**Kick-off: driverless omnidirectional reach truck**

A manufacturer that runs its own stores and production lines, and repairs its own trucks, wants pallets and long crates moved between racks and lines without drivers. We plan 200 trucks a year.

**Loads**
- 1,500 kg at a 500 mm load centre, lifted 3,000 mm, within 30 s.
- Pallets 1,200 x 800 and 1,200 x 1,000 mm, taken from the 1,200 side, on the floor or in racks. Openings are 100 mm high.
- Crates 2,000 mm deep, 1,200 wide, 900 kg, evenly loaded. Their far bearer lies 1,650 mm from the near edge.
- Loads overhang the rack face by 50 mm. Bays are clear for 2,100 mm behind a load's near edge.
- Loads may stand 70 mm off to either side. Forks tilt at least 3° back and 1.5° forward.

**Site**
- Aisles are 3,500 mm wide. The truck enters them sideways and faces the rack, also with a crate aboard.
- Doorways are 2,600 mm high, passed loaded. Truck width: 2,000 mm at most.
- Truck mass: 3,000 kg at most, for the floor.
- Indoors, 10 to 35 °C, slopes to 2 %, sills to 10 mm.
- Travel at 1.3 m/s empty and 0.9 m/s loaded.

**Power**
- Eight hours on a charge at 12 full-height lifts an hour. The site's chargers give 48 V and 160 A; recharge within 2.5 hours.

**Safety and upkeep**
- ISO 3691-4 applies. People must be able to stop the truck by hand from the rear and from either side.
- Forks hang on an ISO 2328 class II carriage, so that the customer can exchange them.
- The customer's fitters check the oil and isolate the batteries without tools, and change a load wheel without dismantling its steering.

We have sheet-metal, welding, machining, forming, moulding, painting and electronics shops, with casting, forging, heat treatment, hydraulics and drives from outside suppliers.

# The design

**A 2,000 mm crate in a 3,500 mm aisle**

The aisle decides the layout. Two low outriggers carry the front wheels, and the mast rolls back between them, so a load drawn back lies partly over the outriggers. With a crate aboard the truck measures 3,061 mm. A truck that always held the crate 655 mm further out, clear of its front wheels, would need 3,716 mm and not fit.

The reach stroke is 655 mm. It brings the fork faces to the outrigger noses, so a 1,200 mm wide pallet can be taken from the floor, lifted over the outriggers and drawn in. I move the whole mast. Scissor links between mast and forks would push the load further ahead at every height.

The crate's far bearer sets the fork length. Blades of 1,870 mm reach 1,830 mm from the near edge of a load seated at the end of the heel curves, which covers 1,650 and stays inside the 2,100 mm bay.

To move sideways, every wheel steers through ±110°: one driven wheel at the rear centre and a twin-wheel unit in each outrigger. Mecanum wheels would need traction gearboxes in the outriggers, and those must stay low.

**Wheels under a 268 mm outrigger**

From the floor up there is a 160 mm wheel, 13 mm of air, a 20 mm fork disc, a 25 mm gear, the slewing ring and a 20 mm top plate, 268 mm in all. With the load at full reach I estimate 3,470 kg on the four front tyres, or 870 kg each on an even floor, against a rating of 1,200. At the axle's 30 mm shoulder that gives 8.5 kN x 35 mm / 2,650 mm³ = 112 MPa, easy for 42CrMo4.

All three units share ring, gear, pinion and servo. The drive wheel is the hardest to turn on the spot: with about 1,980 kg on a 140 mm tyre, 19.4 kN x 0.5 x 35 mm = 340 N·m. The servo gives 2.4 N·m x 80 x 76/34 = 429 N·m, about 380 after losses, and twice that at peak. At full lift and back tilt the wheel carries about 2,290 kg and needs 393 N·m, which only the peak covers.

Ring and pinion must keep their 165 mm centres, and weld shrinkage would spoil them. At the rear, the seats of ring, motor and reducer are milled in one set-up in the loose drive plate. At the front, the servo hangs on a shelf with four spigotted posts, seated in the same milled top plate as the ring. No weld lies between the gears.

The traction motor stands still on the drive plate. Its shaft passes through the ring into the steered gearbox, so its cables never twist. The wheel gets 690 N·m, or 4.0 kN at 171.5 mm. A loaded 4,200 kg truck on a 2 % slope, with 2 % rolling resistance, needs 1.65 kN.

**Mast and moment**

A single-stage mast for 3,000 mm would not pass the doorway. Two stages close to 2,150 mm. Two 45 mm rams lift the inner mast 1,500 mm, and leaf chains double that at the forks. The rams stand outside the rails, because chains and hoses fill the middle. They need 2 x (1,500 + 330) kg x 9.81 = 36 kN, plus about 2 kN for the inner mast, and give 57 kN at 180 bar. Each chain carries 9 kN and breaks at 66.

The payload hangs 883 mm ahead of the chains, a moment of 13.0 kN·m. Over rollers 445 mm apart that is 14.6 kN each, against 68 kN rated. Each 120 x 50 mm rail sees 6.5 kN·m, or about 84 MPa at a roller stub's hole, under a quarter of S355's yield. Fatigue at the stubs' welds is still to be worked out.

The mast pivots 920 mm above the floor on the reach carriage, and two short rams hold its foot 825 mm lower. The payload's 14.8 kN·m asks 18 kN of them; their rod sides pull 53 kN. Each carriage post stands inboard of its roller beam, so wing and cap plates join the two into a closed box that resists the twist.

Two 45/32 rams move the carriage. Fully out, each is 1,440 mm between pins. Even if all of that were rod it would buckle only at 51 kN. A 130 bar relief on the pushing side holds the thrust to 20.7 kN.

The side shifter slides on bronze shoes. The load presses them with about 71 kN in all, so friction at 0.15 takes 11 kN; its ram has at least 26 kN.

Each fork blade is a 90 x 40 mm bar. The rated load bends it to 7.36 kN x 520 mm / 24,000 mm³ = 159 MPa, and a crate to 195. I want three times the load without yield, or 585 MPa, which rules out S355 and calls for quenched and tempered 42CrMo4, good for 650 at this thickness. The tip sensor's lead needs a 1,750 mm run, too long for our mill to groove, so a screwed 10 mm channel on the flank houses it and makes the blade up to 100 mm.

**Eleven lines to a moving mast**

Hoses and leads hang side by side in one row of loops between a trough in the tower's front wall and a bridge on the mast. Both ends of each loop lie in one plane along the reach, so the lines bend without twisting. Two hoses and a data cable go on over a grooved sheave to the forks.

**Making and keeping 200 a year**

At this volume the frame is laser-cut plate, folded where it helps, and welded. Mast rails are sawn from rolled section; pins, stubs and hubs are turned. The two battery hoods have compound corners, so they are vacuum formed in ABS, with 1.5° of draft and 12 mm edges. Motors, gearboxes, rams, bearings, batteries and controllers are bought.

The chassis is welded and painted first. The drive unit goes in from below and the load wheel units through the open noses, then pump, tank and power electronics. The mast is built aside, hoisted onto the carriage and rolled in from the front. Bronze plugs in the roller stubs then set the side play to 0.25 mm on each side. Batteries, covers, console and door come last.

For service, the rear door unlatches by hand, tips onto catches and lifts off, with dipstick and isolator behind it. A load wheel steered to 90° faces the nose, whose guard ends 8 mm above the tyre. One screw releases it.

**Against the brief**

- **Rated load and lift:** 1,500 kg and 3,000 mm are met by calculation. At full reach the load's 945 kg·m about the front wheels faces an estimated 1,880 from the truck, helped by two 135 kg ballast blocks. Stability still has to be tested.
- **Lift time:** 1,500 mm at the rams' 120 mm/s takes 12.5 s; to be tested.
- **Pallets:** sizes met, and 40 mm blades fit the 100 mm openings. The load is open: a 1,000 mm deep pallet seats 40 mm off the fork faces, so its centre is at 540 mm and its moment 4 % over the rating. Either the truck is proven for 1,500 kg at 540 mm, or the fork heels need a tighter curve. Pressure sensors in the tilt rams' circuit block further lifting at 10 % over.
- **Crates:** size met, stability to be tested. Their moment about the mast's pivot stays below the rated one, but at full reach they put 1,053 kg·m about the front wheels, more than the rated load does. Long forks stick out 1,030 mm beyond an 800 mm pallet, so bays must be empty behind it.
- **Rack overhang:** met towards the rack itself, but the front scanners come level with the load's edge, so those 50 mm are all the clearance there is. Missed beside floor-level neighbours, which overhang as far and leave the scanners no clearance: the scanner arms must be shortened.
- **Side offset and tilt:** met, ±80 mm, 4° back and 2° forward.
- **Aisle:** met, 3,061 mm with a crate.
- **Width:** met, 1,811 mm over the scanner brackets.
- **Doorway:** met. Carrying a wide pallet over the outriggers takes 400 mm of lift, which puts the mast top at 2,350 mm.
- **Mass:** 2,700 kg estimated; to be weighed.
- **Speed:** 1.48 m/s empty at the motor's rated speed, limited to 1.0 loaded; to be tested.
- **Slopes and sills:** traction on the slope is met. The anti-tip blocks clear the floor by 15 mm, enough for 10 mm sills but not for rougher ground. From a standstill against a square 10 mm edge, the loaded front wheels need about 12 kN and the drive peaks at 9.3, so sills must be taken rolling; to be tested. For a truck that has stopped against one, the travel control must back off and take a run-up.
- **Temperature:** two fans cool the tower; thick oil will slow the thin hoses when cold. To be tested.
- **Eight hours:** travel 0.55 kW, lifting 0.32 and electronics 0.33 make 1.2 kW on average, or 9.6 of 14.4 kWh; to be tested.
- **Recharge:** 300 Ah at 160 A takes 1.9 hours; to be tested.
- **ISO 3691-4:** four scanners, a spring brake and a safety controller are in place; to be tested. Escape room is open: a crate leaves 439 mm of the aisle in all, and the standard wants 500 on each side. We must ask the customer whether the aisles can be marked as hazard zones or closed to people.
- **Stops by hand:** met, one at the rear and one on each side.
- **Fork carriage:** height and lips met, 407 and 16 mm. The notches in which exchange forks latch aren't in the model yet; the top lip has only holes for our own lock screws, and must get the notches as well. The backrest, held by four screws, must come off before the forks slide out.
- **Upkeep:** met, as described for hydraulic oil, isolator and load wheels. The drive gearbox has a sight glass, because a level plug would need a spanner. With the drive wheel steered to 90°, gearbox to the rear, the glass is read through an opening in the rear plate. The clear polycarbonate cap over it stays screwed on, because fingers could reach the tyre.

design.py (build123d, millimetres) builds the pieces and their assembly, and ends with product, the parts list, where each made piece names the folder of its shop programs. Its other words: bodies: what moves as one, the first standing still; joins: how the copies of a body hold; joints: a tree, each at 0 in the pose drawn; stops: copies that meet at the end of a range; loops: pins that close a linkage; couples: gears, screws, belts and cables; rolls: how it runs on the floor; cables: drawn only; order: each copy with the way it comes from, and how far; show: about six seconds of the product at work; along: threaded on before the wire is fixed; carries: the load of its use; yearly: how many are made in a year; spec: the ratings, loads, sizes and flows of such a product; drives: what moves each axis; tools: tool points with their payload; tolerances: datums, sizes and fits that matter, by piece. Part 1 of 6:

FILE: design.py
"""Driverless omnidirectional reach truck, 1,500 kg, 3,000 mm lift. The rear face is x = 0, the forks point to -x."""

import math
from functools import partial

from build123d import *


PAYLOAD = 1500
LOAD_CENTRE = 500
TILT_RANGE = (-2, 4)

# Body
HALF_WIDTH = 850
CORNER = 132
BODY_FRONT = -529
CLEARANCE = 35
SKIN = 8
SEAM_SIDE = 533
SEAM_CORNER = 555
SEAM_TOWER = 612
TOWER_Y = 382
TOWER_T = 15
TOWER_TOP = 1125
TOWER_FRONT = -312
TOWER_OUT = TOWER_Y + TOWER_T
REAR_T = 20
REAR_HALF = 462
REAR_STEP = 405
SILL = 423
DECK_Z = 1106
DECK_T = 15
DECK_TOP = DECK_Z + DECK_T
FLOOR_T = 20
BULKHEAD_T = 10
FRONT_WALL_T = 6
FLOOR_TOP = CLEARANCE + FLOOR_T
BULKHEAD_X = BODY_FRONT - BULKHEAD_T
BUMPER_W = 53
BUMPER_T = 25
BUMPER_TOP = 59
BUMPER_SIDE_JOINT = -138
CAP_Z = 280  # above the gearbox's sight glass, which is read from above
CAP_D = 112
CAP_T = 4
CAP_SCREWS = 88
HATCH_EDGE = 13
HATCH_H = 176
HATCH_T = 3
CORNER_HATCH_W = 133
CORNER_HATCH_Z = 279
REAR_HATCH_W = 148
REAR_HATCH_Y = 606
REAR_HATCH_Z = 172
LATCH_Y = 325
LATCH_Z = 1037
LATCH_L = 84
PULL_Z = 912
DOOR_GAP = 2
BUFFER_X = -11
BUFFER_Y = 250
BUFFER_Z = (480, 1000)
BUFFER_HOLE = 6
HOOD_WALL = 4.1
HOOD_DRAFT = 1.5
HOOD_EDGE = 12
HOOD_BOTTOM = 525
HOOD_REAR = -9
HOOD_PROFILE = [(840, 583, 30), (682, 866, 30), (552, 873, 30), (452, 1113, 25)]
HOOD_SCREW_Y = TOWER_OUT + 25.25
HOOD_SCREW_Z = (790, 1079)
HOOD_REST_X = (-460, -200)
PILLAR_X = -641
PILLAR_T = 4
PILLAR_KNEE = 578
PILLAR_TOP = 843
PILLAR_TOP_Y = 695
PILLAR_IN = 658
PILLAR_STOP_Z = 775
PILLAR_TAB_Z = (330, 740)
TAB = 50
TAB_W = 20
TAB_T = 6
DOOR_STOP_T = 6
LID_T = 2
CATCH_Y = 370
CATCH_T = 4
CATCH_L = 133
CATCH_Z = (890, 760)  # near and far
DOOR_TILT = 8

# Outriggers
LEG_IN = 485
LEG_TOP = 268
LEG_T = 10
LEG_TOP_T = 20
LEG_TIP = -1615
LEG_SIDE_TIP = -1523
LEG_UNDER = LEG_TOP - LEG_TOP_T
LEG_BAY = (LEG_IN + LEG_T, HALF_WIDTH - LEG_T)
LOAD_X = -1490
LOAD_Y = 618
ROUND_COVER_D = 172
ROUND_OPENING = ROUND_COVER_D - 32
ROUND_COVER_SCREWS = 78
COVER_T = 5
OVAL_X = -1035
OVAL_Y = 630
OVAL_L = 620
OVAL_W = 250
OVAL_SCREWS = [(-300, 0), (300, 0), (-120, -115), (-120, 115), (120, -115), (120, 115)]
SIDE_HATCH_X = -858
SIDE_HATCH_Z = 133
SIDE_HATCH_W = 220
SIDE_HATCH_H = 111
ARM_X = -1279
ARM_Z = 127
ARM_H = 78
ARM_BEND = -1545
ARM_REACH = 90
ARM_T = 10
ARM_SCREWS = [(x, ARM_Z + z) for x in (-1372, -1318) for z in (-22, 22)]
END_PLATE_X = -577
END_PLATE_SCREWS = (66, 84)
BUMPER_END_T = 8
STAND_T = 5
STAND_OUT = 60
STAND_TOP = 183
HOLDER_W = 80
HOLDER_H = 116
HOLDER_T = 4
HOLDER_REAR_Z = 72
GUARD_T = 3
GUARD_NOTCH = (24, 5, 3)  # place, width and depth
HOLDER_SCREWS = (36, 26)
HOLDER_SCREW_Z = 85
HOLDER_WAY_Z = 44
SCANNER_SCREWS = [(22, 104), (52, 104)]
HOLDER_FRONT_Z = ARM_Z - HOLDER_SCREW_Z
NOSE_BOTTOM = 168
NOSE_SCREW_Y = (520, 710)
NOSE_SCREW_Z = LEG_TOP - LEG_TOP_T / 2

# Steering and wheels
DRIVE_X = -210
DRIVE_Z = 460
DRIVE_T = 25
DRIVE_FRONT = -385
DRIVE_TOP = DRIVE_Z + DRIVE_T
RING_BORE = 115
RING_OD = 240
RING_H = 28
RING_RACE = 178
RING_OUTER_PCD = 216
RING_INNER_PCD = 140
RING_SCREWS = 8
RING_STEP = 2
RING_SEAT = 2  # depth of the recess that centres the ring; it is milled in the loose plate, in one set-up with what locates the reducer
DRIVE_RING_SEAT_D = RING_OD + 0.1
LEG_RING_SEAT_D = RING_OD + 0.2  # room for the shrinkage of the outrigger's seams
PILOT_PLAY = 0.04  # of the bought spigots in their seats
MODULE = 3
GEAR_TEETH = 76
PINION_TEETH = 34
GEAR_FACE = 25
BACKLASH = 0.3
GEAR_BORE = 60
GEAR_CENTRES = MODULE * (GEAR_TEETH + PINION_TEETH) / 2
GEAR_DROP = RING_H + 2 * RING_STEP + GEAR_FACE
PINION_BORE = 32
KEY_W = 10  # DIN 6885 key, 10 x 8
KEYWAY_TO = 19.3
REDUCER_PILOT = 70
REDUCER_NECK = 50
REDUCER_PILOT_H = 4
REDUCER_SCREWS = (80, 100)
REDUCER_FLANGE_T = 10
REDUCER_RATIO = 80
SERVO_PILOT = 70  # 80 mm servo flange
SERVO_PCD = 90
SERVO_SHAFT = 19
SERVO_KEY = 6
SERVO_FLANGE_T = 8
SHELF_Z = 171
SHELF_T = 15
SHELF_POSTS = [(x, side * 100) for x in (-60, 0) for side in (-1, 1)]  # from the pinion's axis
SHELF_POST_D = 30
POST_SPIGOT = (14, 3)  # diameter and depth of its seats
POST_PLAY = 0.08
POST_TAP = 17
TOOTH_SENSOR_W = 24
TOOTH_SENSOR_H = 55
TOOTH_SENSOR_GAP = 2
TOOTH_SENSOR_R = MODULE * (PINION_TEETH + 2) / 2 + TOOTH_SENSOR_GAP + TOOTH_SENSOR_W / 2
LOAD_WHEEL_D = 160
LOAD_WHEEL_W = 70
LOAD_HUB_D = 130
LOAD_WHEEL_IN = 15
FORK_WEB_T = 25
FORK_DISC_T = 20
AXLE_SEAT = 36
AXLE_TIGHT = 0.06
AXLE_TAP = 28
WHEEL_BEARING = (30, 62, 16)  # bore, outside, width
SHEAVE_BEARING = (35, 72, 27)
ROLLER = (35, 87.5, 30)
ROLLER_HUB = 24
DRIVE_WHEEL_D = 343
DRIVE_WHEEL_W = 140
DRIVE_RIM_D = 267
WHEEL_BOLT_PCD = 104
WHEEL_SEAT_Y = 22
GEARBOX_OFFSET = 92
HELICAL_RATIO = 4.67
BEVEL_RATIO = 6.5
MOTOR_PILOT = 95
MOTOR_SCREWS = 190
MOTOR_FLANGE_T = 16
MOTOR_D = 200
MOTOR_H = 290
BRAKE_H = 55
STEER_RANGE = 110
END_WASHER_T = 5

# Supply and hydraulics
BALLAST_X = -310
BALLAST_Y = 660
BALLAST_SIZE = (360, 320, 150)
BALLAST_SCREWS = (240, 160)
BATTERY_X = -295
BATTERY_SIZE = (430, 240, 470)
BATTERY_SCREWS = (260, 270)
SKID_AT = (-75, 660)
SKID_SCREWS = 60
SKID_T = 20
PUMP_AT = (-190, 268)
PUMP_MOTOR_D = 160
PUMP_MOTOR_H = 310
PUMP_SCREWS = 140
GEAR_PUMP_SCREWS = 60
PUMP_PORT = (52, -75)  # from the pump's axis, and from the motor's flange
PUMP_ELBOW = 66  # from the inlet to the suction hose
SUCTION_RISE = 66  # of the elbow, which leads the hose over the filter
RETURN_PORT = (50, 26)  # from the filter's axis, and over the lid
TERMINAL_PITCH = 26  # of a motor's three glands
TANK_AT = (-198, -297)
TANK_SIZE = (300, 150, 340)
TANK_SCREWS = (324, 0)
TANK_PLATE_T = 12
TANK_WALL = 4
BAFFLE_SIZE = (240, 310)
DRAIN_X = -120
TOWER_FANS = [(255, 600), (255, 700)]
MANIFOLD_AT = (-190, 965)
MANIFOLD_SIZE = (280, 110, 90)
PORT_PITCH = 34
GAUGE_PORTS = [(-3 * PORT_PITCH, 0), (3 * PORT_PITCH, 0)]  # on the rod side and the cap side of the tilt rams, behind their holding valves
CONTROLLER_AT = (-250, 965)
CONTROLLER_SIZE = (200, 110, 48)
POWER_PLATE_AT = (-280, 680)
POWER_PLATE_SIZE = (440, 340, 10)
POWER_PLATE_SCREWS = (410, 220)
INVERTER_AT = (65, 62)
INVERTER_SIZE = (230, 165, 80)
SERVO_DRIVE_AT = (105, -100)
SERVO_DRIVE_SIZE = (150, 100, 45)
LEG_DRIVE_AT = (-850, OVAL_Y)
CONTACTOR_AT = (-125, 75)
CONTACTOR_SIZE = (90, 60, 85)
FUSE_AT = (-115, -70)
BRANCH_FUSE_AT = (-115, 0)
PRECHARGE_AT = (-115, -135)
FUSE_SIZE = (110, 40, 40)
UNDER_DECK = {"Charge contactor": (-240, 150), "Distribution fuses": (-240, -30), "Battery isolator": (-115, -250)}
ENCODER_SIZE = (90, 56, 70)
REACH_ENCODER_AT = (-345, 320)
EAR_T = 5
EAR_EDGE = 8

# Reach carriage
RAIL_H = 120
RAIL_W = 50
RAIL_T = 16
REACH_Z = 125
REACH_STROKE = 655
REACH_ROLLERS = (-150, -880)
CHANNEL_X = (-1610, -40)
STUB_SPIGOT = 25
STUB_DEPTH = 12
STUB_COLLAR = 6.5
WEB_GAP = 40  # from the face that carries a roller to the web of its channel
PLUG_D = 16
PLUG_HEAD = (42, 6)
PLUG_L = 28
PLUG_PLAY = 0.25
BEAM_Y = 404
BEAM_T = 25
BEAM_BOTTOM = 60
BEAM_TOP = 240
BEAM_END = 38
BOX_FRONT = -850
FRAME_X = -420
FRAME_T = 20
FRAME_TOP = 500
RAM_Z = 95
REACH_RAM_Y = 360
TILT_RAM_Y = 285
LUG_T = 15
LUG_REACH = 35
LUG_GAP = 27
PIN_D = 20
EYE_W = 26
REACH_RAM_X = CHANNEL_X[1] - LUG_REACH
REACH_RAM_CLOSED = REACH_STROKE + 130
REACH_BORE = 45
REACH_ROD = 32
REACH_RELIEF = 130  # bar, on the cap sides of the reach rams
TILT_BORE = 50
TILT_ROD = 25
RAM_WALL = 4
ROD_FLATS = 28  # from the pin, so that a thick rod passes between its lugs
RAM_PORTS = (33, 80)  # for the cap side and the rod side
RAM_PORT_H = 10
REACH_PORT_R = REACH_BORE / 2 + RAM_WALL + RAM_PORT_H
TILT_PORT_R = TILT_BORE / 2 + RAM_WALL + RAM_PORT_H
RAM_PIPE = (8, 6)  # outside and bore
RAM_HOSE_D = 10  # of the reach's and the side shifter's hoses: SAE 100R18, size 3/16, bore 4.8
HOSE_HOLES = [(PUMP_AT[0] + PUMP_PORT[0] + PUMP_ELBOW, PUMP_AT[1]), (-340, 150), (-340, -150), (-70, -150)]
TOWER_WAY = (-255, 878)
LEG_WAY = (527, 215)
PILLAR_WAY = (-590, 750)
WALL_X = -374
TROUGH_X = -336
TROUGH_HALF = 112
TROUGH_TOP = 980
TROUGH_T = 4
WALL_WAY_Z = 938
CORNER_WAY_Z = 160
WAYS = {  # cable ways: length, width, corner radius, plate
    "Drive plate guard": (54, 54, 27, DRIVE_T),
    "Tower guard": (210, 50, 14, TOWER_T),
    "Front wall guard": (186, 54, 12, TROUGH_T),
    "Deck guard": (100, 140, 15, DECK_T + 4),
    "Box base guard": (100, 140, 15, 4),
    "Bulkhead guard": (44, 44, 22, BULKHEAD_T),
    "Pillar guard": (20, 20, 10, LEG_TOP_T),
    "Corner guard": (20, 20, 10, SKIN),
}
CLAMP_T = 18
CLAMP_SCREWS = [(side * y, 0) for y in (25, 94) for side in (-1, 1)]
WALL_CLAMP_Z = 885
BRIDGE_Z = 1100
BRIDGE_X = -430
BRIDGE_T = 6
APRON_Z = (470, 885)
APRON_T = 3
LOOP_BOTTOM = FRAME_TOP + 25  # of the hanging lines, which so cannot get behind the carriage frame
LANES = {  # lines to the mast: place across the truck, the same in both clamps, and diameter
    "data": (0, 7),
    "shift": (11, RAM_HOSE_D),
    "sensor": (38, 5),
    "tilt out": (49, 8),
    "tilt in": (61, 8),
    "lift": (77, 13),
}
TILT_RAM_X = -764
TILT_MAST_X = -490
TILT_RAM_CLOSED = 215
TILT_STROKE = 90
TILT_HOSE_X = -712  # the rod side's hose crosses here, ahead of the inner mast's feet at full back tilt
TILT_HOSE_BEND = (200, 230)  # from the middle, where it turns back to its port
WING_Z = RAM_Z + LUG_REACH
WING_T = 20
POST_Y = 332.5
POST_T = 25
PIVOT_X = -458
PIVOT_Z = REACH_Z + 795
PIVOT_D = 50
BUSH_D = 56
BLOCK_SIZE = (116, 80, 40)
BLOCK_SCREWS = 88
BLOCK_Y = 325
HORN = (25, 20)

# Mast
MAST_TOP = 2150
MAST_FOOT = 70
OUTER_TOP = 2075
STAGE_STROKE = 1500
OUTER_X = -545
OUTER_Y = 242
INNER_X = -570
INNER_Y = 186
OUTER_REAR = OUTER_X + RAIL_H / 2
INNER_REAR = INNER_X + RAIL_H / 2
STAGE_ROLLERS = (115, 530)
CARRIAGE_ROLLERS = (115, 560)
OVERTRAVEL = 10  # of the fork frame past full lift, until it meets the crown plate
LIFT_RAM_X = OUTER_X
LIFT_RAM_Y = 275
LIFT_RAM_D = 55
LIFT_RAM_TOP = 2032
STRAP_Z = (1248, 1862)
STRAP_SCREW = 48
CROWN_Y = 310
CROWN_FRONT = -568
CROWN_REAR = -349
CROWN_FLAT = 137
CROWN_CORNER = -386
CROWN_T = 10
CROWN_BOTTOM = 2064
CROWN_PLATE_T = 40
CROWN_END_R = 12
TIE_REAR = -362
TIE_CORNER = -386
TIE_FRONT = -505
TIE_BOTTOM = 1830
TIE_T = 10
BAND_T = 40
SHEAVE_X = -522
SHEAVE_Z = 2030
SHEAVE_R = 60
CHAIN_Y = 80
HANGER_T = 40
HANGER_SCREWS = 44
SHEAVE_HUB = 40
CHAIN_PITCH = 15.875  # leaf chain BL544
CHAIN_H = 15
CHAIN_W = 21
ANCHOR_EYE = 78
ANCHOR_D = 16
TAKE_UP = 28
ANCHOR_TIE_Z = 1290
ANCHOR_TIE_T = 40
ANCHOR_PLATE_Z = 300
ANCHOR_PLATE_T = 25
SENSOR_X = -454
SENSOR_Y = 160
NUT_M16 = 14.8
FOOT_TIE_T = 20
INNER_TIE_T = 15
INNER_TIE_Z = (330, 1100, 1880)
PIVOT_LUG_T = 25
STRAP_T = 3
COLLAR_D = 65
COLLAR_WALL = 6
HANGER_W = 70
SHEAVE_W = 34
SHEAVE_GROOVE = 24
HOSE_SHEAVE_W = 36
MAST_LINES = {-11: RAM_HOSE_D, 0: 7, 11: RAM_HOSE_D}  # hoses and lead over the middle sheave: place and diameter
LINE_CLAMP_SCREWS = 56
FOOT_TIE_Z = (140, 380)
HEIGHT_ENCODER_Z = 185

# Fork frame, side shifter and forks
BRACKET_Y = 110
BRACKET_T = 20
TALL_Y = 185
TALL_T = 15
TALL_TOP = 1303
BACK_X = -730
BACK_T = 10
BACK_Z = (640, 1287)
BACK_WINDOW_HALF = 140
UPRIGHT_X = -786
BACK_WINDOWS = [(670, 985), (1015, 1050), (1140, 1170), (1215, 1265)]
LIFT_PLATE_X = -862
LIFT_PLATE_Z = (205, 515)
LIFT_PLATE_HALF = 280
PLATE_T = 30
LIP = 16  # ISO 2328 class II
LIP_H = 13
SHOE_T = 3
SHOE_PLAY = 0.2
SHOE_PEG = 10
SHOE_W = 66
SHIFT_PLATE_X = LIFT_PLATE_X - PLATE_T - SHOE_T - SHOE_PLAY
SHIFT_PLATE_HALF = 306
SHIFT_PLATE_Z = (157, 564)  # ISO 2328 class II B: 407 high
SHIFT_RAM_X = -812
SHIFT_RAM_Z = 360
SHIFT = 80
SHIFT_HOOK_Y = 165
SHIFT_RAM_SCREWS = 58
SHIFT_RAM_FLANGE = 76
FLOAT = 2  # of the shift ram's rod in the tongue, each way
FLOAT_BUSH = (20, 40, 4)  # neck, flange and its thickness
TONGUE_T = 50
TONGUE_H = 60
TONGUE_END = SHIFT_RAM_X + 30
TONGUE_FLANGE = (120, 136, 20)
TONGUE_SCREWS = (88, 104)
HOOK_W = 70
HOOK_H = 28
HOOK_BEVEL = 6  # at 45 degrees under the roof, for a butt weld that is dressed flush
HOOK_SCREW = LIP / 2
HOOK_PLAY = 0.5
FORK_PLACES = range(150, 271, 40)
FORK_HOOK = (30, LIP + 0.8, 0)  # reach, throat and roof
SHIFTER_HOOK = (32, LIP + 2 * (SHOE_T + SHOE_PLAY), SHOE_T)
FORK_Y = 270
FORK_W = 100
FORK_T = 40
FORK_Z = 24
FORK_HEEL_R = 60
FORK_TOP = 600
FORK_END = -2755
TIP_L = 80
TIP_SCREWS = 56
TIP_GRIP = 25
TIP_THREAD = 20
FORK_BACK = SHIFT_PLATE_X - PLATE_T
TIP_ROOM = 22
TIP_HOLES = [(-9, z) for z in (-6, 6)]
LEAD_COVER = (10, 3)
BLADE_FLAT_X = FORK_BACK - FORK_T / 2 - FORK_HEEL_R  # where the heel's curve runs out, and a pallet's edge lies
LEAD_COVER_L = BLADE_FLAT_X - FORK_END
LEAD_COVER_SCREWS = range(35, 1716, 280)  # from the tip, on the blade's neutral axis
FORK_BAR_W = FORK_W - LEAD_COVER[0]
LEAD_Y = FORK_W / 2 - sum(LEAD_COVER) / 2
TIP_GROOVE = [(0, 0), (TIP_SCREWS / 2 - 8, 10), (LEAD_Y, 10)]  # past the screw
TIP_GROOVE_W = 6
TIP_GROOVE_DEPTH = 6
HEEL_PLATE = (130, 38, 195, 6)  # width, bottom, top and thickness
PALLET_CAMERA_Z = 125
PALLET_SWITCH_Z = 62
FORK_MODULE_Z = 97
PALLET_SENSOR_SIZE = (90, 44, 40)
PALLET_RANGE = round(SHIFT_PLATE_X - PALLET_SENSOR_SIZE[2] - BLADE_FLAT_X) + 15  # the switch sees a pallet 15 before it meets the curve
FORK_MODULE_SIZE = (120, 60, 40)
BACKREST_W = 28
BACKREST_T = 10
BACKREST_TOP = 800
BACKREST_FOOT = 390
BACKREST_R = 65
BACKREST_SCREWS = (420, 520)
BACKREST_X = SHIFT_PLATE_X - PLATE_T / 2
BACKREST_RAIL_Z = 680
SLAT_Y = (-180, -60, 60, 180)

# Control box and scanner post
BOX_FACE = 8
BOX_BACK = -198
BOX_BOTTOM = 1215
BOX_TOP = 1556
BOX_HALF = 355
BOX_R = 45
BOX_T = 2
END_T = 30
END_CHAMFER = 28
END_WALL_T = 4
END_PLATE = (-194, -30, 1221, 1521)
END_WINDOW = (-176, -50, 1244, 1500)
END_SCREWS = [(x, z) for x in (-185, -41) for z in (1232, 1512)]
FAN_AT = (-114, 1298)
FAN_SCREWS = 71.5
SPEAKER_AT = (-121, 1431)
SPEAKER_SCREWS = 87
SOUNDER_AT = (-88, 1363)
SOUNDER_SCREWS = 50
BOX_DOOR_HALF = 241
BOX_DOOR_Z = (1226, 1504)
SCREEN_SIZE = (224, 150)
SCREEN_SCREWS = (208, 134)
BOX_LATCH_Y = 203
BOX_DOOR_MID = sum(BOX_DOOR_Z) / 2
HINGE_Z = (1300, 1428)
HINGE_SCREWS = (26, 24)
HINGE_AXIS = 4
DOOR_SWING = 110
PAWL_STROKE = 8
CLINCH_HOLE = 5.4  # for an M4 clinch nut
PANEL_HOLE = 22.3  # IEC 60947-5-1 panel hole
BUTTON_Y = 307
BUTTON_Z = (1293, 1364, 1436)
KEY_AT = (-295, 1412)
STOP_AT = (-295, 1315)
BEACON_X = -113
ANTENNA_X = (-143, -93)
ANTENNA_Y = 280
TRAY_X = (-310, -6)
TRAY_HALF = 205
TRAY_T = 4
TRAY_RIM = 26
TRAY_SCREWS = [(x, y) for x in (-270, -50) for y in (-160, 160)]
PEDESTAL_X = -127
PEDESTAL_SIZE = (140, 180)
TUBE_WALL = 5
NAV_POST_X = -254
NAV_POST_SIZE = (100, 130)
NAV_FLANGE_Z = 1712
NAV_FLANGE_T = 6
NAV_X = (-304, -148)
NAV_HALF = 66
NAV_TOP = 1878
LIDAR_X = -214
LIDAR_D = 76
LIDAR_HEAD = 40
LIDAR_SCREWS = (60, 84)
POST_WAY_Z = BOX_BOTTOM + 300
POST_WAY_D = 24
POST_TIE_Z = 1530
POST_TIE_T = 6
ROOF_T = 3
ROOF_SCREWS = [(-157, -41), (-157, -19)]
LID_SCREWS = [(-290, side * (NAV_HALF - 2 - TAB / 2)) for side in (-1, 1)]
ROOF_X = (-280, -170)
ROOF_HALF = 50
ROOF_LEG = 40
LAMP_ARM_Z = 1742
LAMP_ARM_T = 4
LAMP_FOOT = (30, 80)
LAMP_X = -48
LAMP_ARM_END = -24
CAMERA_TILT = 40
WEDGE_Y = 285
WEDGE_W = 140
WEDGE_SCREW_X = -268
WEDGE_SCREWS = 100
SOCKET_AT = (-160, 285)
SOCKET_SIZE = (110, 70, 40)
CHASSIS_PLATE_SIZE = (450, 256, 5)
CHASSIS_PLATE_SCREWS = (424, 230)
COMPUTER_AT = (-95, 58)
COMPUTER_SIZE = (190, 110, 60)
SAFETY_AT = (-82, -62)
SAFETY_SIZE = (232, 90, 80)
FLOOR_UNIT_AT = (-100, 275)  # the wireless client on the near side and the Ethernet switch on the far one
WIRELESS_SIZE = (120, 80, 35)
SWITCH_SIZE = (160, 70, 35)
VALVE_BOARD_AT = (105, 58)
VALVE_BOARD_SIZE = (140, 90)
FUSE_BOARD_AT = (120, -60)
FUSE_BOARD_SIZE = (140, 70)
VALVE_BOARD_INLET = (-58, 0)
VALVE_BOARD_COILS = (0, -34)
VALVE_BOARD_BUS = (10, 36)
FUSE_BOARD_INLET = (0, -14)
INLET_PEGS = (12.34, -3, 3)  # of the Mega-Fit plug: pitch, offset and hole
FUSE_BOARD_OUTLETS = [(x, 19) for x in range(-49, 50, 14)]
BRANCHES = {  # of the 24 V rail: fuse in amperes, and watts with everything on
    "computer": (5, 70),  # with the screen
    "lamps": (3, 35),  # through the computer: beacon, spot lamp, speaker and sounder
    "safety": (1, 12),  # the safety controller and its sensors
    "coils": (5, 69),  # through the safety controller: traction brake 40, two contactors of 12, precharge relays and torque-off inputs 5
    "valves": (5, 48),  # through the safety controller
    "vehicle controller": (2, 30),  # with charge contactor 12, tower fans 4 and its sensors
    "network": (5, 65),  # switch 8, safety scanners 20, navigation scanner 10, wireless client 7, fork sensors 20
    "fan": (0.5, 2),
}
BOARD_T = 1.6
BOARD_EDGE = 5
STANDOFF_H = 10

UNITS = {  # flanged units: size, plugs in a row, rows, fins
    "Traction inverter": (INVERTER_SIZE, 8, 1, 4),
    "Pump inverter": (INVERTER_SIZE, 8, 1, 4),
    "Steering drive": (SERVO_DRIVE_SIZE, 6, 1, 4),
    "DC converter": (SERVO_DRIVE_SIZE, 6, 1, 4),
    "Main contactor": (CONTACTOR_SIZE, 3, 1, 0),
    "Charge contactor": (CONTACTOR_SIZE, 3, 1, 0),
    "Main fuse": (FUSE_SIZE, 2, 1, 0),
    "Branch fuse": (FUSE_SIZE, 4, 1, 0),
    "Precharge unit": (FUSE_SIZE, 3, 1, 0),
    "Battery isolator": ((130, 90, 70), 4, 1, 0),
    "Distribution fuses": ((200, 60, 50), 5, 1, 0),
    "Valve manifold": (MANIFOLD_SIZE, 7, 2, 0),
    "Vehicle controller": (CONTROLLER_SIZE, 8, 2, 4),
    "Fork height encoder": (ENCODER_SIZE, 2, 1, 0),
    "Draw-wire encoder": (ENCODER_SIZE, 2, 1, 0),
    "Tilt sensor": (ENCODER_SIZE, 2, 1, 0),
    "Pallet camera": (PALLET_SENSOR_SIZE, 0, 0, 0),
    "Pallet switch": (PALLET_SENSOR_SIZE, 0, 0, 0),
    "Fork sensor module": (FORK_MODULE_SIZE, 6, 1, 0),
    "Industrial computer": (COMPUTER_SIZE, 6, 2, 6),
    "Safety controller": (SAFETY_SIZE, 12, 3, 0),
    "Ethernet switch": (SWITCH_SIZE, 6, 2, 0),
    "Wireless client": (WIRELESS_SIZE, 5, 1, 0),
}

S355 = "structural steel S355"
S235 = "mild steel S235"
DC01 = "steel DC01"
C45 = "steel C45"
ALLOY = "alloy steel 42CrMo4"
ALUMINIUM = "aluminium 6061-T6"
ORANGE = "#ff9a05 paint"
BLACK = "#2b2b2d paint"
ZINC = "zinc steel"
BARE = "steel"
BLACKENED = "blackened steel"
CLEAR = {3: 3.4, 4: 4.5, 5: 5.5, 6: 6.6, 8: 9, 10: 11, 12: 13.5, 16: 17.5}  # ISO 273 clearance holes
PITCH = {3: 0.5, 4: 0.7, 5: 0.8, 6: 1, 8: 1.25, 10: 1.5, 12: 1.75, 14: 1.5, 16: 2, 22: 1.5, 27: 2}
TIGHT = 0.04  # interference of the sheave bearings and the shoes' pegs
SIDES = NEAR, FAR = -1, 1
PIECES = {}


# Sketches and features that many pieces share


def made(name, material, finish, **more):
    """Lists a piece that the shop makes; its folder has the name of its function."""

    def listed(make):
        PIECES[name] = {"folder": make.__name__[5:], "material": material, "finish": finish, **more}
        return make

    return listed


def bought(name, sold_as, finish, grams, material="steel", **more):
    """Lists a piece that is bought."""

    def listed(make):
        PIECES[name] = {"bought": sold_as, "material": material, "finish": finish, "grams": grams, **more}
        return make

    return listed


def xyz(vector):
    return [round(v, 4) + 0 for v in Vector(vector)]


def threads(d, points, start, end, male=False, plane=Plane.XY):
    spot = lambda *at: xyz(plane.from_local_coords(at))
    return [{"male": male, "d": d, "pitch": PITCH[d], "from": spot(x, y, start), "to": spot(x, y, end)} for x, y in points]


def grid(across, along=None, centre=(0, 0)):
    """The corners of a rectangle; with one size 0, the ends of a line."""
    along = across if along is None else along
    return sorted({(centre[0] + i * across / 2, centre[1] + j * along / 2) for i in SIDES for j in SIDES})


def circle(diameter, count, start=0, centre=(0, 0)):
    angles = (math.radians(start + 360 * k / count) for k in range(count))
    return [(centre[0] + diameter / 2 * math.cos(a), centre[1] + diameter / 2 * math.sin(a)) for a in angles]


def ears(size, centre=(0, 0)):
    """The fixing holes of a flanged unit: two on a small one, four on a large one."""
    return grid(size[0] - 2 * EAR_EDGE, size[1] - 2 * EAR_EDGE if size[1] >= 100 else 0, centre)


def mirrored(points):
    """A whole outline from its half on the +u side."""
    return [*points, *((-p[0], *p[1:]) for p in reversed(points))]


def outline(points, plane=Plane.XY):
    """A polygon; a third number rounds that corner."""
    corners = [Vector(*p[:2]) for p in points]
    if sum(a.cross(b).Z for a, b in zip(corners, corners[1:] + corners[:1])) < 0:
        return outline(points[::-1], plane)
    edges, ends = [], []
    for k, p in enumerate(points):
        back, on = ((corners[j] - corners[k]).normalized() for j in (k - 1, (k + 1) % len(points)))
        radius, half = p[2] if len(p) > 2 else 0, math.acos(max(-1, back.dot(on))) / 2
        ends.append((corners[k] + back * radius / math.tan(half), corners[k] + on * radius / math.tan(half)))
        if radius:
            crown = corners[k] + (back + on).normalized() * (radius / math.sin(half) - radius)
            edges.append(Edge.make_three_point_arc(ends[-1][0], crown, ends[-1][1]))
    edges += [Edge.make_line(a[1], b[0]) for a, b in zip(ends, ends[1:] + ends[:1]) if (a[1] - b[0]).length > 1e-6]
    return plane * Face(Wire(edges))


def span(u0, u1, v0, v1, radius=0):
    return [(u0, v0, radius), (u1, v0, radius), (u1, v1, radius), (u0, v1, radius)]


def oblong(across, along, centre=(0, 0), radius=0):
    return span(centre[0] - across / 2, centre[0] + across / 2, centre[1] - along / 2, centre[1] + along / 2, radius)


def beside(points, t):
    """The line that runs t to the left of a line with rounded corners."""
    corners, out = [Vector(*p[:2]) for p in points], []
    ways = [(b - a).normalized() for a, b in zip(corners, corners[1:])]
    for p, corner, a, b in zip(points, corners, ways[:1] + ways, ways + ways[-1:]):
        spot = corner + Vector(-a.Y - b.Y, a.X + b.X) * (t / (1 + a.dot(b)))
        out.append((spot.X, spot.Y, p[2] - math.copysign(t, a.cross(b).Z) if len(p) > 2 else 0))
    return out


def strip(points, t, plane=Plane.XY):
    """The section of a folded sheet: the points run along one face, the metal lies to their left."""
    return outline([*points, *reversed(beside(points, t))], plane)


def slab(points, z0, z1, plane=Plane.XY, mode=Mode.ADD):
    extrude(outline(points, plane.offset(z0)), z1 - z0, dir=plane.z_dir, mode=mode)


def cut(points, z0=-1, z1=201, plane=Plane.XY):
    slab(points, z0, z1, plane, Mode.SUBTRACT)


def rounds(points, d, z0, z1, plane=Plane.XY, mode=Mode.ADD):
    with Locations(*(plane.location * Pos(x, y, (z0 + z1) / 2) for x, y in points)):
        Cylinder(d / 2, abs(z1 - z0), mode=mode)


def holes(points, d, z0=-1, z1=201, plane=Plane.XY):
    rounds(points, d, z0, z1, plane, Mode.SUBTRACT)


def cable_way(name, centre=(0, 0)):
    return oblong(*WAYS[name][:2], centre, WAYS[name][2])


def countersunk(points, d, top, plane=Plane.XY):
    """Holes for ISO 10642 screws, from the face at top."""
    with Locations(*(plane.location * Pos(x, y, top) for x, y in points)):
        CounterSinkHole(CLEAR[d] / 2, 1.12 * d, counter_sink_angle=90)


def spun(profile):
    """Turns a profile of (radius, z) about the z axis."""
    revolve(outline(profile, Plane.XZ), Axis.Z)


def turned(profile):
    with BuildPart() as piece:
        spun(profile)
    return piece.part


def spur(teeth):
    """An involute gear with a tooth on +x."""
    pitch, pressure = MODULE * teeth / 2, math.radians(20)
    base, tip, root = pitch * math.cos(pressure), pitch + MODULE, pitch - 1.25 * MODULE
    involute = lambda a: math.tan(a) - a
    half = lambda r: (math.pi * MODULE / 2 - BACKLASH) / (2 * pitch) + involute(pressure) - involute(math.acos(min(base / r, 1)))
    spot = lambda r, a: Vector(r * math.cos(a), r * math.sin(a))
    low, edges = max(root, base), []
    for k in range(teeth):
        mid, step = 2 * math.pi * k / teeth, 2 * math.pi / teeth
        for side in SIDES:
            edges.append(Edge.make_three_point_arc(*(spot(r, mid + side * half(r)) for r in (low, pitch, tip))))
            if low > root:
                edges.append(Edge.make_line(spot(root, mid + side * half(low)), spot(low, mid + side * half(low))))
        edges.append(Edge.make_line(spot(tip, mid - half(tip)), spot(tip, mid + half(tip))))
        edges.append(Edge.make_line(spot(root, mid + half(low)), spot(root, mid + step - half(low))))
    return Face(Wire(edges))


O = [(0, 0)]
LENGTHWISE = Plane((0, 0, 0), (1, 0, 0), (0, -1, 0))  # u is x, v is z, depth runs to -y
CROSSWISE = Plane.YZ  # u is y, v is z, depth runs to +x


# Chassis


@made("Drive plate", S355, ORANGE)
def make_drive_plate():
    axis, servo = (DRIVE_X, 0), (DRIVE_X, -GEAR_CENTRES)
    with BuildPart() as plate:
        slab(span(DRIVE_FRONT, -REAR_T, -LEG_BAY[0], LEG_BAY[0]), 0, DRIVE_T)
        holes([axis], DRIVE_RING_SEAT_D, 0, RING_SEAT)
        holes([axis], MOTOR_PILOT)
        holes([servo], REDUCER_PILOT)
        holes([(TANK_AT[0] + DRAIN_X, TANK_AT[1])], 44)
        holes([PUMP_AT], 124)
        holes(HOSE_HOLES, WAYS["Drive plate guard"][0])
        countersunk(circle(RING_OUTER_PCD, RING_SCREWS, 0, axis), 10, DRIVE_T)
        holes(grid(MOTOR_SCREWS, centre=axis) + grid(PUMP_SCREWS, centre=PUMP_AT), 10)
        holes(grid(*REDUCER_SCREWS[::-1], servo) + grid(*TANK_SCREWS, TANK_AT), 8)
        holes([(DRIVE_X + TOOTH_SENSOR_R, -GEAR_CENTRES)], CLEAR[5])
        holes(grid(0, ENCODER_SIZE[0] - 2 * EAR_EDGE, REACH_ENCODER_AT), 5, 0, 14)
    return plate.part


@made("Rear plate", S355, ORANGE)
def make_rear_plate():
    notch = [(351, CLEARANCE), (351, BUMPER_TOP), (359, 100, 8), (423, 100, 8), (431, BUMPER_TOP), (431, CLEARANCE)]
    with BuildPart() as plate:
        slab(mirrored([*notch, (REAR_HALF, CLEARANCE), (REAR_HALF, REAR_STEP), (TOWER_Y, REAR_STEP), (TOWER_Y, SILL)]), 0, REAR_T)
        cut(oblong(60, 56, (0, CAP_Z), 10))  # sight hole on the drive wheel and its gearbox's oil level, behind the cap
        holes(grid(0, CAP_SCREWS, (0, CAP_Z)), 5)
    return plate.part


@made("Rear gusset", S355, BLACK)
def make_rear_gusset():
    with BuildPart() as plate:
        slab([(300, CLEARANCE), (LEG_IN, CLEARANCE), (LEG_IN, DRIVE_Z), (200, DRIVE_Z), (200, 380), (300, 200)], 0, REAR_T)
    return plate.part


@made("Tower plate", S355, ORANGE)
def make_tower_plate():
    with BuildPart() as plate:
        slab(
            [
                (0, REAR_STEP), (0, TOWER_TOP, 10), (TOWER_FRONT, TOWER_TOP, 20), (BODY_FRONT, 865, 30), (BODY_FRONT, DRIVE_TOP),
                (-REAR_T, DRIVE_TOP), (-REAR_T, REAR_STEP)
            ],
            0, TOWER_T
        )
        holes(grid(*POWER_PLATE_SCREWS, POWER_PLATE_AT), 8)
        holes(ears(MANIFOLD_SIZE, MANIFOLD_AT) + ears(CONTROLLER_SIZE, CONTROLLER_AT), 5)
        cut(cable_way("Tower guard", TOWER_WAY))
    return plate.part


@made("Front wall", S235, BLACK)
def make_front_wall():
    with BuildPart() as wall:
        extrude(strip([(WALL_X, DRIVE_TOP), (WALL_X, 1010, 8), (TOWER_FRONT + 12, DECK_Z - 4)], FRONT_WALL_T, LENGTHWISE), TOWER_Y, both=True)
        cut(span(-TROUGH_HALF, TROUGH_HALF, DRIVE_TOP - 1, TROUGH_TOP), WALL_X - 10, WALL_X, CROSSWISE)
        for y, z in TOWER_FANS:  # air outlets
            holes(grid(FAN_SCREWS, centre=(y, z)), 4, WALL_X - 10, WALL_X, CROSSWISE)
            for across, length in ((-28, 44), (-14, 68), (0, 74), (14, 68), (28, 44)):
                cut(oblong(7, length, (y + across, z), 3), WALL_X - 10, WALL_X, CROSSWISE)
    return wall.part


@made("Hose trough", S235, BLACK)
def make_hose_trough():
    """A recess in the front wall. The loops to the mast hang in it side by side, and bend in the plane of the reach only."""
    mouth, bend = WALL_X - FRONT_WALL_T, 2 * TROUGH_T
    line = [(mouth, -TROUGH_HALF), (TROUGH_X, -TROUGH_HALF, bend), (TROUGH_X, TROUGH_HALF, bend), (mouth, TROUGH_HALF)]
    with BuildPart() as trough:
        extrude(strip(line, TROUGH_T, Plane.XY.offset(DRIVE_TOP)), TROUGH_TOP - DRIVE_TOP)
        cut(cable_way("Front wall guard", (0, WALL_WAY_Z)), TROUGH_X - 10, TROUGH_X, CROSSWISE)
        holes([(y, WALL_CLAMP_Z) for y, _ in CLAMP_SCREWS], 6, TROUGH_X - 10, TROUGH_X, CROSSWISE)
    return trough.part


@made("Deck", S355, BLACK)
def make_deck():
    with BuildPart() as plate:
        slab(span(TOWER_FRONT, 0, -TOWER_Y, TOWER_Y), 0, DECK_T)
        cut(cable_way("Deck guard", (PEDESTAL_X, 0)))
        holes([SOCKET_AT], 46)
        holes(TRAY_SCREWS, 8)
        holes(ears(SOCKET_SIZE, SOCKET_AT) + grid(0, WEDGE_SCREWS, (WEDGE_SCREW_X, WEDGE_Y)), 5)
        for name, at in UNDER_DECK.items():
            holes(grid(0, UNITS[name][0][0] - 2 * EAR_EDGE, at), 5)
    return plate.part


@made("Door stop", S235, BLACK)
def make_door_stop():
    with BuildPart() as bar:
        slab(span(-TOWER_Y, TOWER_Y, DECK_Z - 20, DECK_Z), 0, DOOR_STOP_T)
    return bar.part


@made("Bulkhead", S355, BLACK)
def make_bulkhead():
    inner, outer = LEG_BAY
    with BuildPart() as plate:
        slab(
            [
                (inner, CLEARANCE), (outer, CLEARANCE), (outer, LEG_TOP), (HALF_WIDTH, LEG_TOP), *PILLAR_LINE[1:], (PILLAR_IN, 800), (TOWER_Y, 800),
                (TOWER_Y, 320), (440, LEG_UNDER), (LEG_IN + LEG_T, LEG_UNDER)
            ],
            0, BULKHEAD_T
        )
        holes([LEG_WAY], WAYS["Bulkhead guard"][0])
    return plate.part


def skin_line(inset):
    """The plan of the body's far half, from the outrigger round the corner to the tower."""
    line = [(BODY_FRONT, HALF_WIDTH), (-CORNER, HALF_WIDTH, 18), (0, HALF_WIDTH - CORNER, 18), (0, TOWER_OUT)]
    return beside(line[::-1], inset)[::-1] if inset else line


def corner_face(side):
    """On the middle of the chamfer, at the floor: v is up, depth runs outward."""
    return Plane((-CORNER / 2, side * (HALF_WIDTH - CORNER / 2), 0), (-side, 1, 0), (1, side, 0))


@made("Floor plate", S355, BLACK)
def make_floor_plate():
    with BuildPart() as plate:
        slab([*skin_line(SKIN)[:3], (-SKIN, LEG_BAY[0]), (BODY_FRONT, LEG_BAY[0])], 0, FLOOR_T)
        holes(grid(*BALLAST_SCREWS, (BALLAST_X, BALLAST_Y)), CLEAR[12])
        holes(grid(0, SKID_SCREWS, SKID_AT), 10)
    return plate.part


def corner_panel(side):
    with BuildPart() as panel:
        extrude(strip(skin_line(0)[::-1], SKIN, Plane.XY.offset(CLEARANCE)), SEAM_SIDE - CLEARANCE)
        slab(
            [(TOWER_OUT, SEAM_SIDE), (TOWER_OUT, SEAM_TOWER), (HALF_WIDTH - CORNER - 10, SEAM_CORNER), (HALF_WIDTH - CORNER - 10, SEAM_SIDE)], -SKIN,
            0, CROSSWISE
        )
        cut(span(TOWER_OUT - 1, REAR_HALF + 1, 0, REAR_STEP + 1), -20, 1, CROSSWISE)
        cut(oblong(REAR_HATCH_W - 48, HATCH_H - 48, (REAR_HATCH_Y, REAR_HATCH_Z), 10), -20, 1, CROSSWISE)
        holes(grid(REAR_HATCH_W - 2 * HATCH_EDGE, HATCH_H - 2 * HATCH_EDGE, (REAR_HATCH_Y, REAR_HATCH_Z)), 5, -20, 1, CROSSWISE)
        cut(oblong(CORNER_HATCH_W - 48, HATCH_H - 48, (0, CORNER_HATCH_Z), 10), -20, 1, corner_face(FAR))
        holes(grid(CORNER_HATCH_W - 2 * HATCH_EDGE, HATCH_H - 2 * HATCH_EDGE, (0, CORNER_HATCH_Z)), 5, -20, 1, corner_face(FAR))
        holes([(0, CORNER_WAY_Z)], WAYS["Corner guard"][0], -20, 1, corner_face(FAR))  # scanner cable
        if side == NEAR:
            mirror(about=Plane.XZ, mode=Mode.REPLACE)
    return panel.part


@made("Near corner panel", S235, ORANGE)
def make_near_corner_panel():
    return corner_panel(NEAR)

@made("Far corner panel", S235, ORANGE)
def make_far_corner_panel():
    return corner_panel(FAR)


def hatch(width, height, t):
    with BuildPart() as plate:
        slab(oblong(width, height, radius=8), 0, t)
        holes(grid(width - 2 * HATCH_EDGE, height - 2 * HATCH_EDGE), CLEAR[5])
    return plate.part


@made("Corner hatch", S235, BLACK)
def make_corner_hatch():
    return hatch(CORNER_HATCH_W, HATCH_H, HATCH_T)


@made("Rear hatch", S235, BLACK)
@made("Orange rear hatch", S235, ORANGE)
def make_rear_hatch():
    return hatch(REAR_HATCH_W, HATCH_H, HATCH_T)


@made("Side hatch", S235, BLACK)
def make_side_hatch():
    return hatch(SIDE_HATCH_W, SIDE_HATCH_H, LID_T)


@made("Inspection cap", "PC", "clear")
def make_inspection_cap():
    """Milled from clear sheet. It stays on, and keeps fingers off the tyre."""
    with BuildPart() as cap:
        rounds(O, CAP_D, 0, CAP_T)
        holes(grid(0, CAP_SCREWS), CLEAR[5])
    return cap.part


@made("Rear bumper", S235, BLACK)
def make_rear_bumper():
    with BuildPart() as bar:
        slab(span(0, BUMPER_W, CORNER - HALF_WIDTH + 10, HALF_WIDTH - CORNER - 10), 0, BUMPER_T)
        holes([(side * y, BUMPER_T / 2) for side in SIDES for y in range(45, 600, 180)], 6, BUMPER_W - 15, BUMPER_W, CROSSWISE)  # for a contact edge
    return bar.part


@made("Side bumper", S235, BLACK)
def make_side_bumper():
    face = LENGTHWISE.offset(-HALF_WIDTH - BUMPER_W)
    with BuildPart() as bar:
        slab(span(BULKHEAD_X, BUMPER_SIDE_JOINT - 5, HALF_WIDTH, HALF_WIDTH + BUMPER_W), 0, BUMPER_T)
        holes([(-337, BUMPER_T / 2), (-165, BUMPER_T / 2)], 6, 0, 15, face)  # for a contact edge
        holes([(-494, BUMPER_T / 2)], 16, 0, 15, face)
    return bar.part


@made("Corner bumper", S235, BLACK)
def make_corner_bumper():
    side, rear = BUMPER_SIDE_JOINT - 4, HALF_WIDTH - CORNER - 9
    with BuildPart() as bar:
        slab(
            [
                (side, HALF_WIDTH), *skin_line(0)[1:3], (0, rear), (BUMPER_W, rear), (BUMPER_W, HALF_WIDTH + BUMPER_W, 90),
                (side, HALF_WIDTH + BUMPER_W)
            ],
            0, BUMPER_T
        )
        holes([(767, BUMPER_T / 2)], 6, BUMPER_W - 15, BUMPER_W, CROSSWISE)  # for a contact edge
        holes([(-89, BUMPER_T / 2)], 6, 0, 15, LENGTHWISE.offset(-HALF_WIDTH - BUMPER_W))
    return bar.part


@made("Bumper end plate", S235, BLACK)
def make_bumper_end_plate():
    with BuildPart() as plate:
        slab(oblong(28, 46, (END_PLATE_X, sum(END_PLATE_SCREWS) / 2), 6), 0, BUMPER_END_T)
        holes([(END_PLATE_X, z) for z in END_PLATE_SCREWS], CLEAR[5])
    return plate.part


@made("Ballast", S235, BLACK)
def make_ballast():
    length, width, height = BALLAST_SIZE
    with BuildPart() as block:
        slab(oblong(length, width, radius=20), 0, height)
        holes(grid(*BALLAST_SCREWS), 12, 0, 30)
        holes(grid(*BATTERY_SCREWS, (BATTERY_X - BALLAST_X, 0)), 8, height - 22, height)
    return block.part


@made("Anti-tip block", S355, BLACK)
def make_anti_tip_block():
    with BuildPart() as block:
        slab(oblong(70, 110, radius=15), 0, SKID_T)
        countersunk(grid(0, SKID_SCREWS), 10, SKID_T)
    return block.part


@made("Tab", S235, BLACK)
def make_tab():
    with BuildPart() as tab:
        slab(oblong(TAB, TAB_W), 0, TAB_T)
        holes(O, 5)
    return tab.part


# Outriggers


@made("Outrigger inner plate", S355, BLACK)
def make_outrigger_inner_plate():
    with BuildPart() as plate:
        slab(
            [
                (-SKIN, CLEARANCE), (-SKIN, DRIVE_Z), (DRIVE_FRONT, DRIVE_Z), (-510, LEG_UNDER, 30), (LEG_TIP, LEG_UNDER), (LEG_TIP, 60),
                (LEG_TIP + 40, CLEARANCE)
            ],
            0, LEG_T
        )
    return plate.part


@made("Outrigger outer plate", S355, BLACK)
def make_outrigger_outer_plate():
    hatch_at = (SIDE_HATCH_X, SIDE_HATCH_Z)
    with BuildPart() as plate:
        slab(
            [
                (BODY_FRONT, CLEARANCE), (BODY_FRONT, LEG_TOP), (LEG_SIDE_TIP, LEG_TOP, 6), (LEG_SIDE_TIP, 160), (-1410, 160, 15),
                (-1382, CLEARANCE, 6)
            ],
            0, LEG_T
        )
        cut([(-1499, 178, 6), (-1456, 178, 6), (-1471, 236, 8), (-1499, 236, 8)])  # lifting eye
        cut(oblong(SIDE_HATCH_W - 50, SIDE_HATCH_H - 34, hatch_at, 10))
        holes(grid(SIDE_HATCH_W - 2 * HATCH_EDGE, SIDE_HATCH_H - 2 * HATCH_EDGE, hatch_at) + [(END_PLATE_X, z) for z in END_PLATE_SCREWS], 5)
        holes(ARM_SCREWS, 10)
    return plate.part


NOSE_CORNER = LEG_BAY[1] + LEG_TIP - LEG_SIDE_TIP


def shelf_posts(side):
    return [(LOAD_X + GEAR_CENTRES + x, side * LOAD_Y + y) for x, y in SHELF_POSTS]


def outrigger_top(side):
    """It is welded from outside, and the seam with the inner plate pauses for 140 beside the ring's seat."""
    axis, oval, ledge = (LOAD_X, side * LOAD_Y), (OVAL_X, side * OVAL_Y), LEG_TOP_T - COVER_T
    edge = [(BULKHEAD_X, LEG_IN), (BULKHEAD_X, LEG_BAY[1]), (LEG_SIDE_TIP, LEG_BAY[1]), (LEG_TIP, NOSE_CORNER, 30), (LEG_TIP, LEG_IN, 10)]
    with BuildPart() as plate:
        slab([(x, side * y, *r) for x, y, *r in edge], 0, LEG_TOP_T)
        holes([axis], ROUND_OPENING)
        holes([axis], ROUND_COVER_D, ledge)
        holes([axis], LEG_RING_SEAT_D, 0, RING_SEAT)
        holes(shelf_posts(side), POST_SPIGOT[0], 0, POST_SPIGOT[1])
        holes(shelf_posts(side), 8, 0, POST_TAP)
        cut(oblong(OVAL_L - 40, OVAL_W - 40, oval, OVAL_W / 2 - 20))
        cut(oblong(OVAL_L, OVAL_W, oval, OVAL_W / 2), ledge)
        holes([(PILLAR_WAY[0], side * PILLAR_WAY[1])], WAYS["Pillar guard"][0])  # stop button lead
        holes([(side * y, NOSE_SCREW_Z - LEG_UNDER) for y in NOSE_SCREW_Y], 5, LEG_TIP, LEG_TIP + 12, CROSSWISE)
        countersunk(circle(RING_OUTER_PCD, RING_SCREWS, 0, axis), 10, LEG_TOP_T)
        holes(circle(2 * ROUND_COVER_SCREWS, 3, 180, axis) + [(oval[0] + x, oval[1] + y) for x, y in OVAL_SCREWS], 5)
    return plate.part


@made("Near outrigger top", S355, BLACK)
def make_near_outrigger_top():
    return outrigger_top(NEAR)


@made("Far outrigger top", S355, BLACK)
def make_far_outrigger_top():
    return outrigger_top(FAR)


@made("Outrigger bottom", S355, BLACK)
def make_outrigger_bottom():
    with BuildPart() as plate:
        slab(span(-930, BULKHEAD_X, *LEG_BAY), 0, LEG_T)
        holes(ears(SERVO_DRIVE_SIZE, LEG_DRIVE_AT), 5)
    return plate.part


SHELF_POST_L = LEG_UNDER - SHELF_Z - SHELF_T
SHELF_POST_HALF = [
    (CLEAR[8] / 2, 0.5 - POST_SPIGOT[1]), (POST_SPIGOT[0] / 2 - 0.5, 0.5 - POST_SPIGOT[1]), ((POST_SPIGOT[0] - POST_PLAY) / 2, 1 - POST_SPIGOT[1]),
    ((POST_SPIGOT[0] - POST_PLAY) / 2, 0), (SHELF_POST_D / 2 - 0.5, 0), (SHELF_POST_D / 2, 0.5)
]
SHELF_POST_PROFILE = [*SHELF_POST_HALF, *((r, SHELF_POST_L - z) for r, z in reversed(SHELF_POST_HALF))]


@made("Motor shelf", S355, ZINC)
def make_motor_shelf():
    """Hangs on four posts under the outrigger's top, so that no weld lies between the seats of ring and pinion."""
    with BuildPart() as plate:
        slab([(x, y, r) for y, x, r in mirrored([(62, -54, 15), (82, -76, 10), (116, -76, 10), (116, 20, 15), (66, 56, 15)])], 0, SHELF_T)
        holes(O, REDUCER_PILOT)
        holes(grid(*REDUCER_SCREWS), 8)
        holes(SHELF_POSTS, CLEAR[8])
        holes(SHELF_POSTS, POST_SPIGOT[0], SHELF_T - POST_SPIGOT[1])
        holes([(0, TOOTH_SENSOR_R)], CLEAR[5])
    return plate.part


@made("Shelf post", C45, BLACKENED)
def make_shelf_post():
    return turned(SHELF_POST_PROFILE)


def nose_guard(side):
    """Keeps hands out of the steering gears."""
    line = [(LEG_TIP, LEG_IN), (LEG_TIP, NOSE_CORNER, GUARD_T), (LEG_SIDE_TIP - 3, LEG_BAY[1] - 3)]
    with BuildPart() as guard:
        extrude(strip(line, GUARD_T, Plane.XY.offset(NOSE_BOTTOM)), LEG_TOP - NOSE_BOTTOM)
        holes([(y, NOSE_SCREW_Z) for y in NOSE_SCREW_Y], CLEAR[5], LEG_TIP - 5, LEG_TIP, CROSSWISE)
        if side == NEAR:
            mirror(about=Plane.XZ, mode=Mode.REPLACE)
    return guard.part


@made("Near nose guard", S235, BLACK)
def make_near_nose_guard():
    return nose_guard(NEAR)


@made("Far nose guard", S235, BLACK)
def make_far_nose_guard():
    return nose_guard(FAR)


@made("Round cover", S235, BLACK)
def make_round_cover():
    with BuildPart() as cover:
        rounds(O, ROUND_COVER_D - 1.5, 0, COVER_T)
        countersunk(circle(2 * ROUND_COVER_SCREWS, 3, 180), 5, COVER_T)
    return cover.part


@made("Oval cover", S235, BLACK)
def make_oval_cover():
    with BuildPart() as cover:
        slab(oblong(OVAL_L - 1.5, OVAL_W - 1.5, radius=OVAL_W / 2 - 0.75), 0, COVER_T)
        countersunk(OVAL_SCREWS, 5, COVER_T)
    return cover.part


def channel(z0, z1, bores=()):
    """A rolled mast section along z: the back of its web lies on y = 0, its flanges point to +y."""
    half, inner = RAIL_H / 2, RAIL_H / 2 - RAIL_T
    with BuildPart() as rail:
        slab(mirrored([(half, 0), (half, RAIL_W), (inner, RAIL_W), (inner, RAIL_T)]), z0, z1)
        for points, d, depth in bores:
            holes(points, d, -depth, 1, LENGTHWISE)
    return rail.part


@made("Reach channel", S355, BLACK)
def make_reach_channel():
    return channel(0, CHANNEL_X[1] - CHANNEL_X[0])


PILLAR_LINE = [(HALF_WIDTH, LEG_TOP), (HALF_WIDTH, PILLAR_KNEE, 10), (PILLAR_TOP_Y, PILLAR_TOP, 24), (PILLAR_IN, PILLAR_TOP)]
PILLAR_W = BULKHEAD_X - PILLAR_X
PILLAR_SLOPE = Vector(0, PILLAR_TOP_Y - HALF_WIDTH, PILLAR_TOP - PILLAR_KNEE).normalized()
PILLAR_STOP = Plane(
    Vector(0, HALF_WIDTH, PILLAR_KNEE) + PILLAR_SLOPE * ((PILLAR_STOP_Z - PILLAR_KNEE) / PILLAR_SLOPE.Z), (1, 0, 0),
    (0, PILLAR_SLOPE.Z, -PILLAR_SLOPE.Y)
)


@made("Pillar shell", S235, BLACK)
def make_pillar_shell():
    with BuildPart() as shell:
        extrude(strip(PILLAR_LINE, PILLAR_T, CROSSWISE), PILLAR_W / 2, both=True)
        holes(O, PANEL_HOLE, -10, 1, PILLAR_STOP)
    return shell.part


@made("Pillar front", S235, BLACK)
def make_pillar_front():
    with BuildPart() as plate:
        slab([*beside(PILLAR_LINE, PILLAR_T), (PILLAR_IN, LEG_TOP)], 0, PILLAR_T)
    return plate.part


@made("Pillar cover", S235, BLACK)
def make_pillar_cover():
    with BuildPart() as plate:
        slab(span(PILLAR_X, BULKHEAD_X - 1, LEG_TOP + 6, PILLAR_TOP), 0, LID_T)
        holes([(PILLAR_X + PILLAR_T + TAB / 2, z) for z in PILLAR_TAB_Z], CLEAR[5])
    return plate.part


# Safety scanner brackets


@made("Scanner stand", S235, BLACK)
def make_scanner_stand():
    half, t = HOLDER_W / 2, STAND_T
    with BuildPart() as stand:
        extrude(
            strip([(0, -half), (STAND_OUT, -half, 2 * t), (STAND_OUT, half, 2 * t), (0, half)], t, Plane.XY.offset(BUMPER_TOP)),
            STAND_TOP - t - BUMPER_TOP
        )
        cut(span(10, 40, 128, 166, 3), -50, 50, LENGTHWISE)
        cut(oblong(32, 20, (0, HOLDER_REAR_Z + HOLDER_WAY_Z), 3), 50, 70, CROSSWISE)
        holes(grid(*HOLDER_SCREWS, (0, HOLDER_REAR_Z + HOLDER_SCREW_Z)), 5, 50, 70, CROSSWISE)
    return stand.part


@made("Scanner stand top", S235, BLACK)
def make_scanner_stand_top():
    half = HOLDER_W / 2
    with BuildPart() as plate:
        slab([(0, -half), (STAND_OUT, -half, 2 * STAND_T), (STAND_OUT, half, 2 * STAND_T), (0, half)], 0, STAND_T)
        cut(span(10, 42, -19, 19, 3))
    return plate.part


ARM_END = Plane(Vector(ARM_BEND, HALF_WIDTH + ARM_T, 0) + Vector(-1, -1).normalized() * (ARM_REACH - HOLDER_W / 2), (-1, -1, 0), (-1, 1, 0))


@made("Scanner arm", S235, BLACK)
def make_scanner_arm():
    y, run = HALF_WIDTH + ARM_T, ARM_REACH / math.sqrt(2)
    with BuildPart() as arm:
        extrude(strip([(ARM_X, y), (ARM_BEND, y, 25), (ARM_BEND - run, y - run)], ARM_T, Plane.XY.offset(ARM_Z)), ARM_H / 2, both=True)
        holes(ARM_SCREWS, CLEAR[10], -y - 1, -y + 20, LENGTHWISE)
        cut(oblong(34, 22, (-1470, ARM_Z), 4), -y - 1, -y + 20, LENGTHWISE)
        holes([(-1422, ARM_Z)], 6, -y - 1, -y + 20, LENGTHWISE)
        holes(grid(*HOLDER_SCREWS, (0, ARM_Z)), 5, -20, 1, ARM_END)
    return arm.part
